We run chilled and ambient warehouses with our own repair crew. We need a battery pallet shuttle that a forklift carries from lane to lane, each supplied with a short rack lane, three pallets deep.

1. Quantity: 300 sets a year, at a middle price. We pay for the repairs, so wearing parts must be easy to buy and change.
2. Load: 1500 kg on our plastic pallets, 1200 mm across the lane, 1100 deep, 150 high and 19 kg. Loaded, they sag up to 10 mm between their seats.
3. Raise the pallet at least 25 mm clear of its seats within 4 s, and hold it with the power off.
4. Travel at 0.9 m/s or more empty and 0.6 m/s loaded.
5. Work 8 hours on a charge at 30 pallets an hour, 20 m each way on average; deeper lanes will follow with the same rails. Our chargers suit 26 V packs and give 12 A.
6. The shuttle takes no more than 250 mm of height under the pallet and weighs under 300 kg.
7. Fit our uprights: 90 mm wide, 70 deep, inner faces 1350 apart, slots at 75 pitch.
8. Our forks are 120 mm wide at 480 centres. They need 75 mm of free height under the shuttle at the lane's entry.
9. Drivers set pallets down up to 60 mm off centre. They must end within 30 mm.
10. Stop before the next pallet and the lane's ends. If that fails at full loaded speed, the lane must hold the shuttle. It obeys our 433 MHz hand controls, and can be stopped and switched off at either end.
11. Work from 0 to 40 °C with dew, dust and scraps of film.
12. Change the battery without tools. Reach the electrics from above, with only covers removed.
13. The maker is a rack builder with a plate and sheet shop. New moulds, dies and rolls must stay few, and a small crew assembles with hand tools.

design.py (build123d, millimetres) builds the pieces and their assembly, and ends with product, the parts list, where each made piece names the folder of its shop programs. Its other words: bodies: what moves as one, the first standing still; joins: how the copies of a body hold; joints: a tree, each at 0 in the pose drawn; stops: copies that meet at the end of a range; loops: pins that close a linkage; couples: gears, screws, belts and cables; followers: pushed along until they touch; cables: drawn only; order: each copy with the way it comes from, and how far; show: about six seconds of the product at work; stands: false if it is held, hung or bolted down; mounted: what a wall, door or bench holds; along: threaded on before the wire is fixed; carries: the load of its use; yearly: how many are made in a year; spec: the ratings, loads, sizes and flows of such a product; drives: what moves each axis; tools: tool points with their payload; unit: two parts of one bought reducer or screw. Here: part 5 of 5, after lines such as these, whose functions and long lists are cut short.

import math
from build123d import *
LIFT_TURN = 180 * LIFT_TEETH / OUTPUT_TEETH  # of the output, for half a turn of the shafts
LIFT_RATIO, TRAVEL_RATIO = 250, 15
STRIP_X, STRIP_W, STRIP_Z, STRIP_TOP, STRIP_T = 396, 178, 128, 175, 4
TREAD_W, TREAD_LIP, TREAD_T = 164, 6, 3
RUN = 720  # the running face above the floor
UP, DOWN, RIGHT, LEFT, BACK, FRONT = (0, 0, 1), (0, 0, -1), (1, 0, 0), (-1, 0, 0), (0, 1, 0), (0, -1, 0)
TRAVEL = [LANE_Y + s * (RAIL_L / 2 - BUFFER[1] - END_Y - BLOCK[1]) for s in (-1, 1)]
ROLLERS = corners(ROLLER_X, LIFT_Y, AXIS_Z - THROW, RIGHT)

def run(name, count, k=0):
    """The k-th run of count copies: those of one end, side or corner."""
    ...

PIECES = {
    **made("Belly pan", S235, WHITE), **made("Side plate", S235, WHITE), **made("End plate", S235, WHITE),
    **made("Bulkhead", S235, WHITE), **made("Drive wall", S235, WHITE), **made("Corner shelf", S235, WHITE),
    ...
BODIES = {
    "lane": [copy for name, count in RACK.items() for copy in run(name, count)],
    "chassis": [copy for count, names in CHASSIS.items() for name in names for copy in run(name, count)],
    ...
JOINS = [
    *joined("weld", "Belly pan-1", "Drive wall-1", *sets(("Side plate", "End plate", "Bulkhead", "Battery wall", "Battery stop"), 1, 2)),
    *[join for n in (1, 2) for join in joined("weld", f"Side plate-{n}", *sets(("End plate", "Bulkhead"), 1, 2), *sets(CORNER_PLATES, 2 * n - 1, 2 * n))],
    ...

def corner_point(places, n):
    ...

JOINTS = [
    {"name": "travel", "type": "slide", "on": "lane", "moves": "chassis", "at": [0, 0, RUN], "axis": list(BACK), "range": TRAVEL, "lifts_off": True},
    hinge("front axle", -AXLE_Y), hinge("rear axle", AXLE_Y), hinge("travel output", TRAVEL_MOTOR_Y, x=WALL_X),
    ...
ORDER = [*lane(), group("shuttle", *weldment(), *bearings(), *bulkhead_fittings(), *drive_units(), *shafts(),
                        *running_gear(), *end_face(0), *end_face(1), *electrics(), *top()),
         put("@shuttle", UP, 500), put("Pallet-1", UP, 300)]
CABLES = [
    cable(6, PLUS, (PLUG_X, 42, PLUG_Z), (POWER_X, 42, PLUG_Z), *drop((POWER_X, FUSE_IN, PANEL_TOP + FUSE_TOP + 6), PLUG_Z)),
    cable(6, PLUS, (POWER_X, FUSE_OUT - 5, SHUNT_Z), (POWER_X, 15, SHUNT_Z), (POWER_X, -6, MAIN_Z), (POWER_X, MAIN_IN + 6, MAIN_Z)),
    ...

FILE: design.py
product = {
    "name": "Two-way pallet shuttle, 1500 kg",
    "yearly": 300,
    "pieces": PIECES,
    "bodies": BODIES,
    "joins": JOINS,
    "joints": JOINTS,
    "stops": [{"joint": "travel", "at": TRAVEL[0], "between": ["Corner block-2", "Buffer-1"]},
              {"joint": "travel", "at": TRAVEL[1], "between": ["Corner block-3", "Buffer-2"]}],
    "loops": [{"type": "slot", "between": ["lifting frame", "track roller 1"], "at": corner_point(ROLLERS, 1), "axis": list(RIGHT), "along": list(BACK)}],
    "couples": [
        {"follows": "front axle", "drive": "travel", "between": ["Wheel-1", "Rail-1"], "friction": True},
        {"follows": "rear axle", "drive": "travel", "between": ["Wheel-3", "Rail-2"], "friction": True},
        {"follows": "travel output", "drive": "rear axle", "between": ["Pinion-1", "Axle sprocket-1"], "belt": "Travel chain-1"},
        {"follows": "travel rotor", "drive": "travel output", "ratio": TRAVEL_RATIO, "between": ["Travel gearbox input-1", "Travel gearbox output-1"], "unit": True},
        {"follows": "lift rotor", "drive": "lift", "ratio": LIFT_RATIO, "between": ["Lift gearbox input-1", "Lift gearbox output-1"], "unit": True},
        {"follows": "front lift shaft", "drive": "lift", "between": ["Lift sprocket-1", "Output sprocket-1"], "belt": "Short lift chain-1"},
        {"follows": "rear lift shaft", "drive": "lift", "between": ["Lift sprocket-2", "Output sprocket-2"], "belt": "Long lift chain-1"},
    ],
    "followers": [{"joint": "pallet", "between": ["Pallet-1", "Tread plate-1"], "toward": -1}],
    "drives": [
        # 1.9 N m x 19 x 0.92 on wheels of 120. A full load rolls with 340 N and speeds up with 860 N; the PLC holds it to 0.7 m/s, and the empty shuttle to 0.95.
        {"joint": "travel", "by": ["Motor stator-2", "Motor rotor-2"], "rated": 550, "peak": 1100, "speed": 950, "brake": True},
        # The gearbox's 340 N m less the chains' loss; the motor could give 410. A full load asks 240 at mid stroke, 170 rms.
        {"joint": "lift", "by": ["Motor stator-1", "Motor rotor-1"], "rated": 320, "peak": 500, "speed": 72, "brake": True},
    ],
    "tools": [{"on": f"Tread plate-{n}", "at": [x, 0, RUN + STRIP_TOP + TREAD_T], "payload_kg": 750} for n, x in ((1, STRIP_X), (2, -STRIP_X))],
    "cables": CABLES,
    "order": ORDER,
    "show": [{"move": {"lift": LIFT_TURN}, "seconds": 2}, {"move": {"travel": -1500}, "seconds": 2},
             {"move": {"travel": 560}, "seconds": 2.5}, {"move": {"lift": 0}, "seconds": 2}],
    "stands": False,  # the rack is anchored to the floor
    "mounted": run("Upright", 10) + run("Floor anchor", 20),
    "carries": [{"on": run("Tread plate", 2), "newtons": 15000}],
    "spec": {"grams": 230000 + 278000 + 19000, "volts": 26, "run_hours": 8},
}
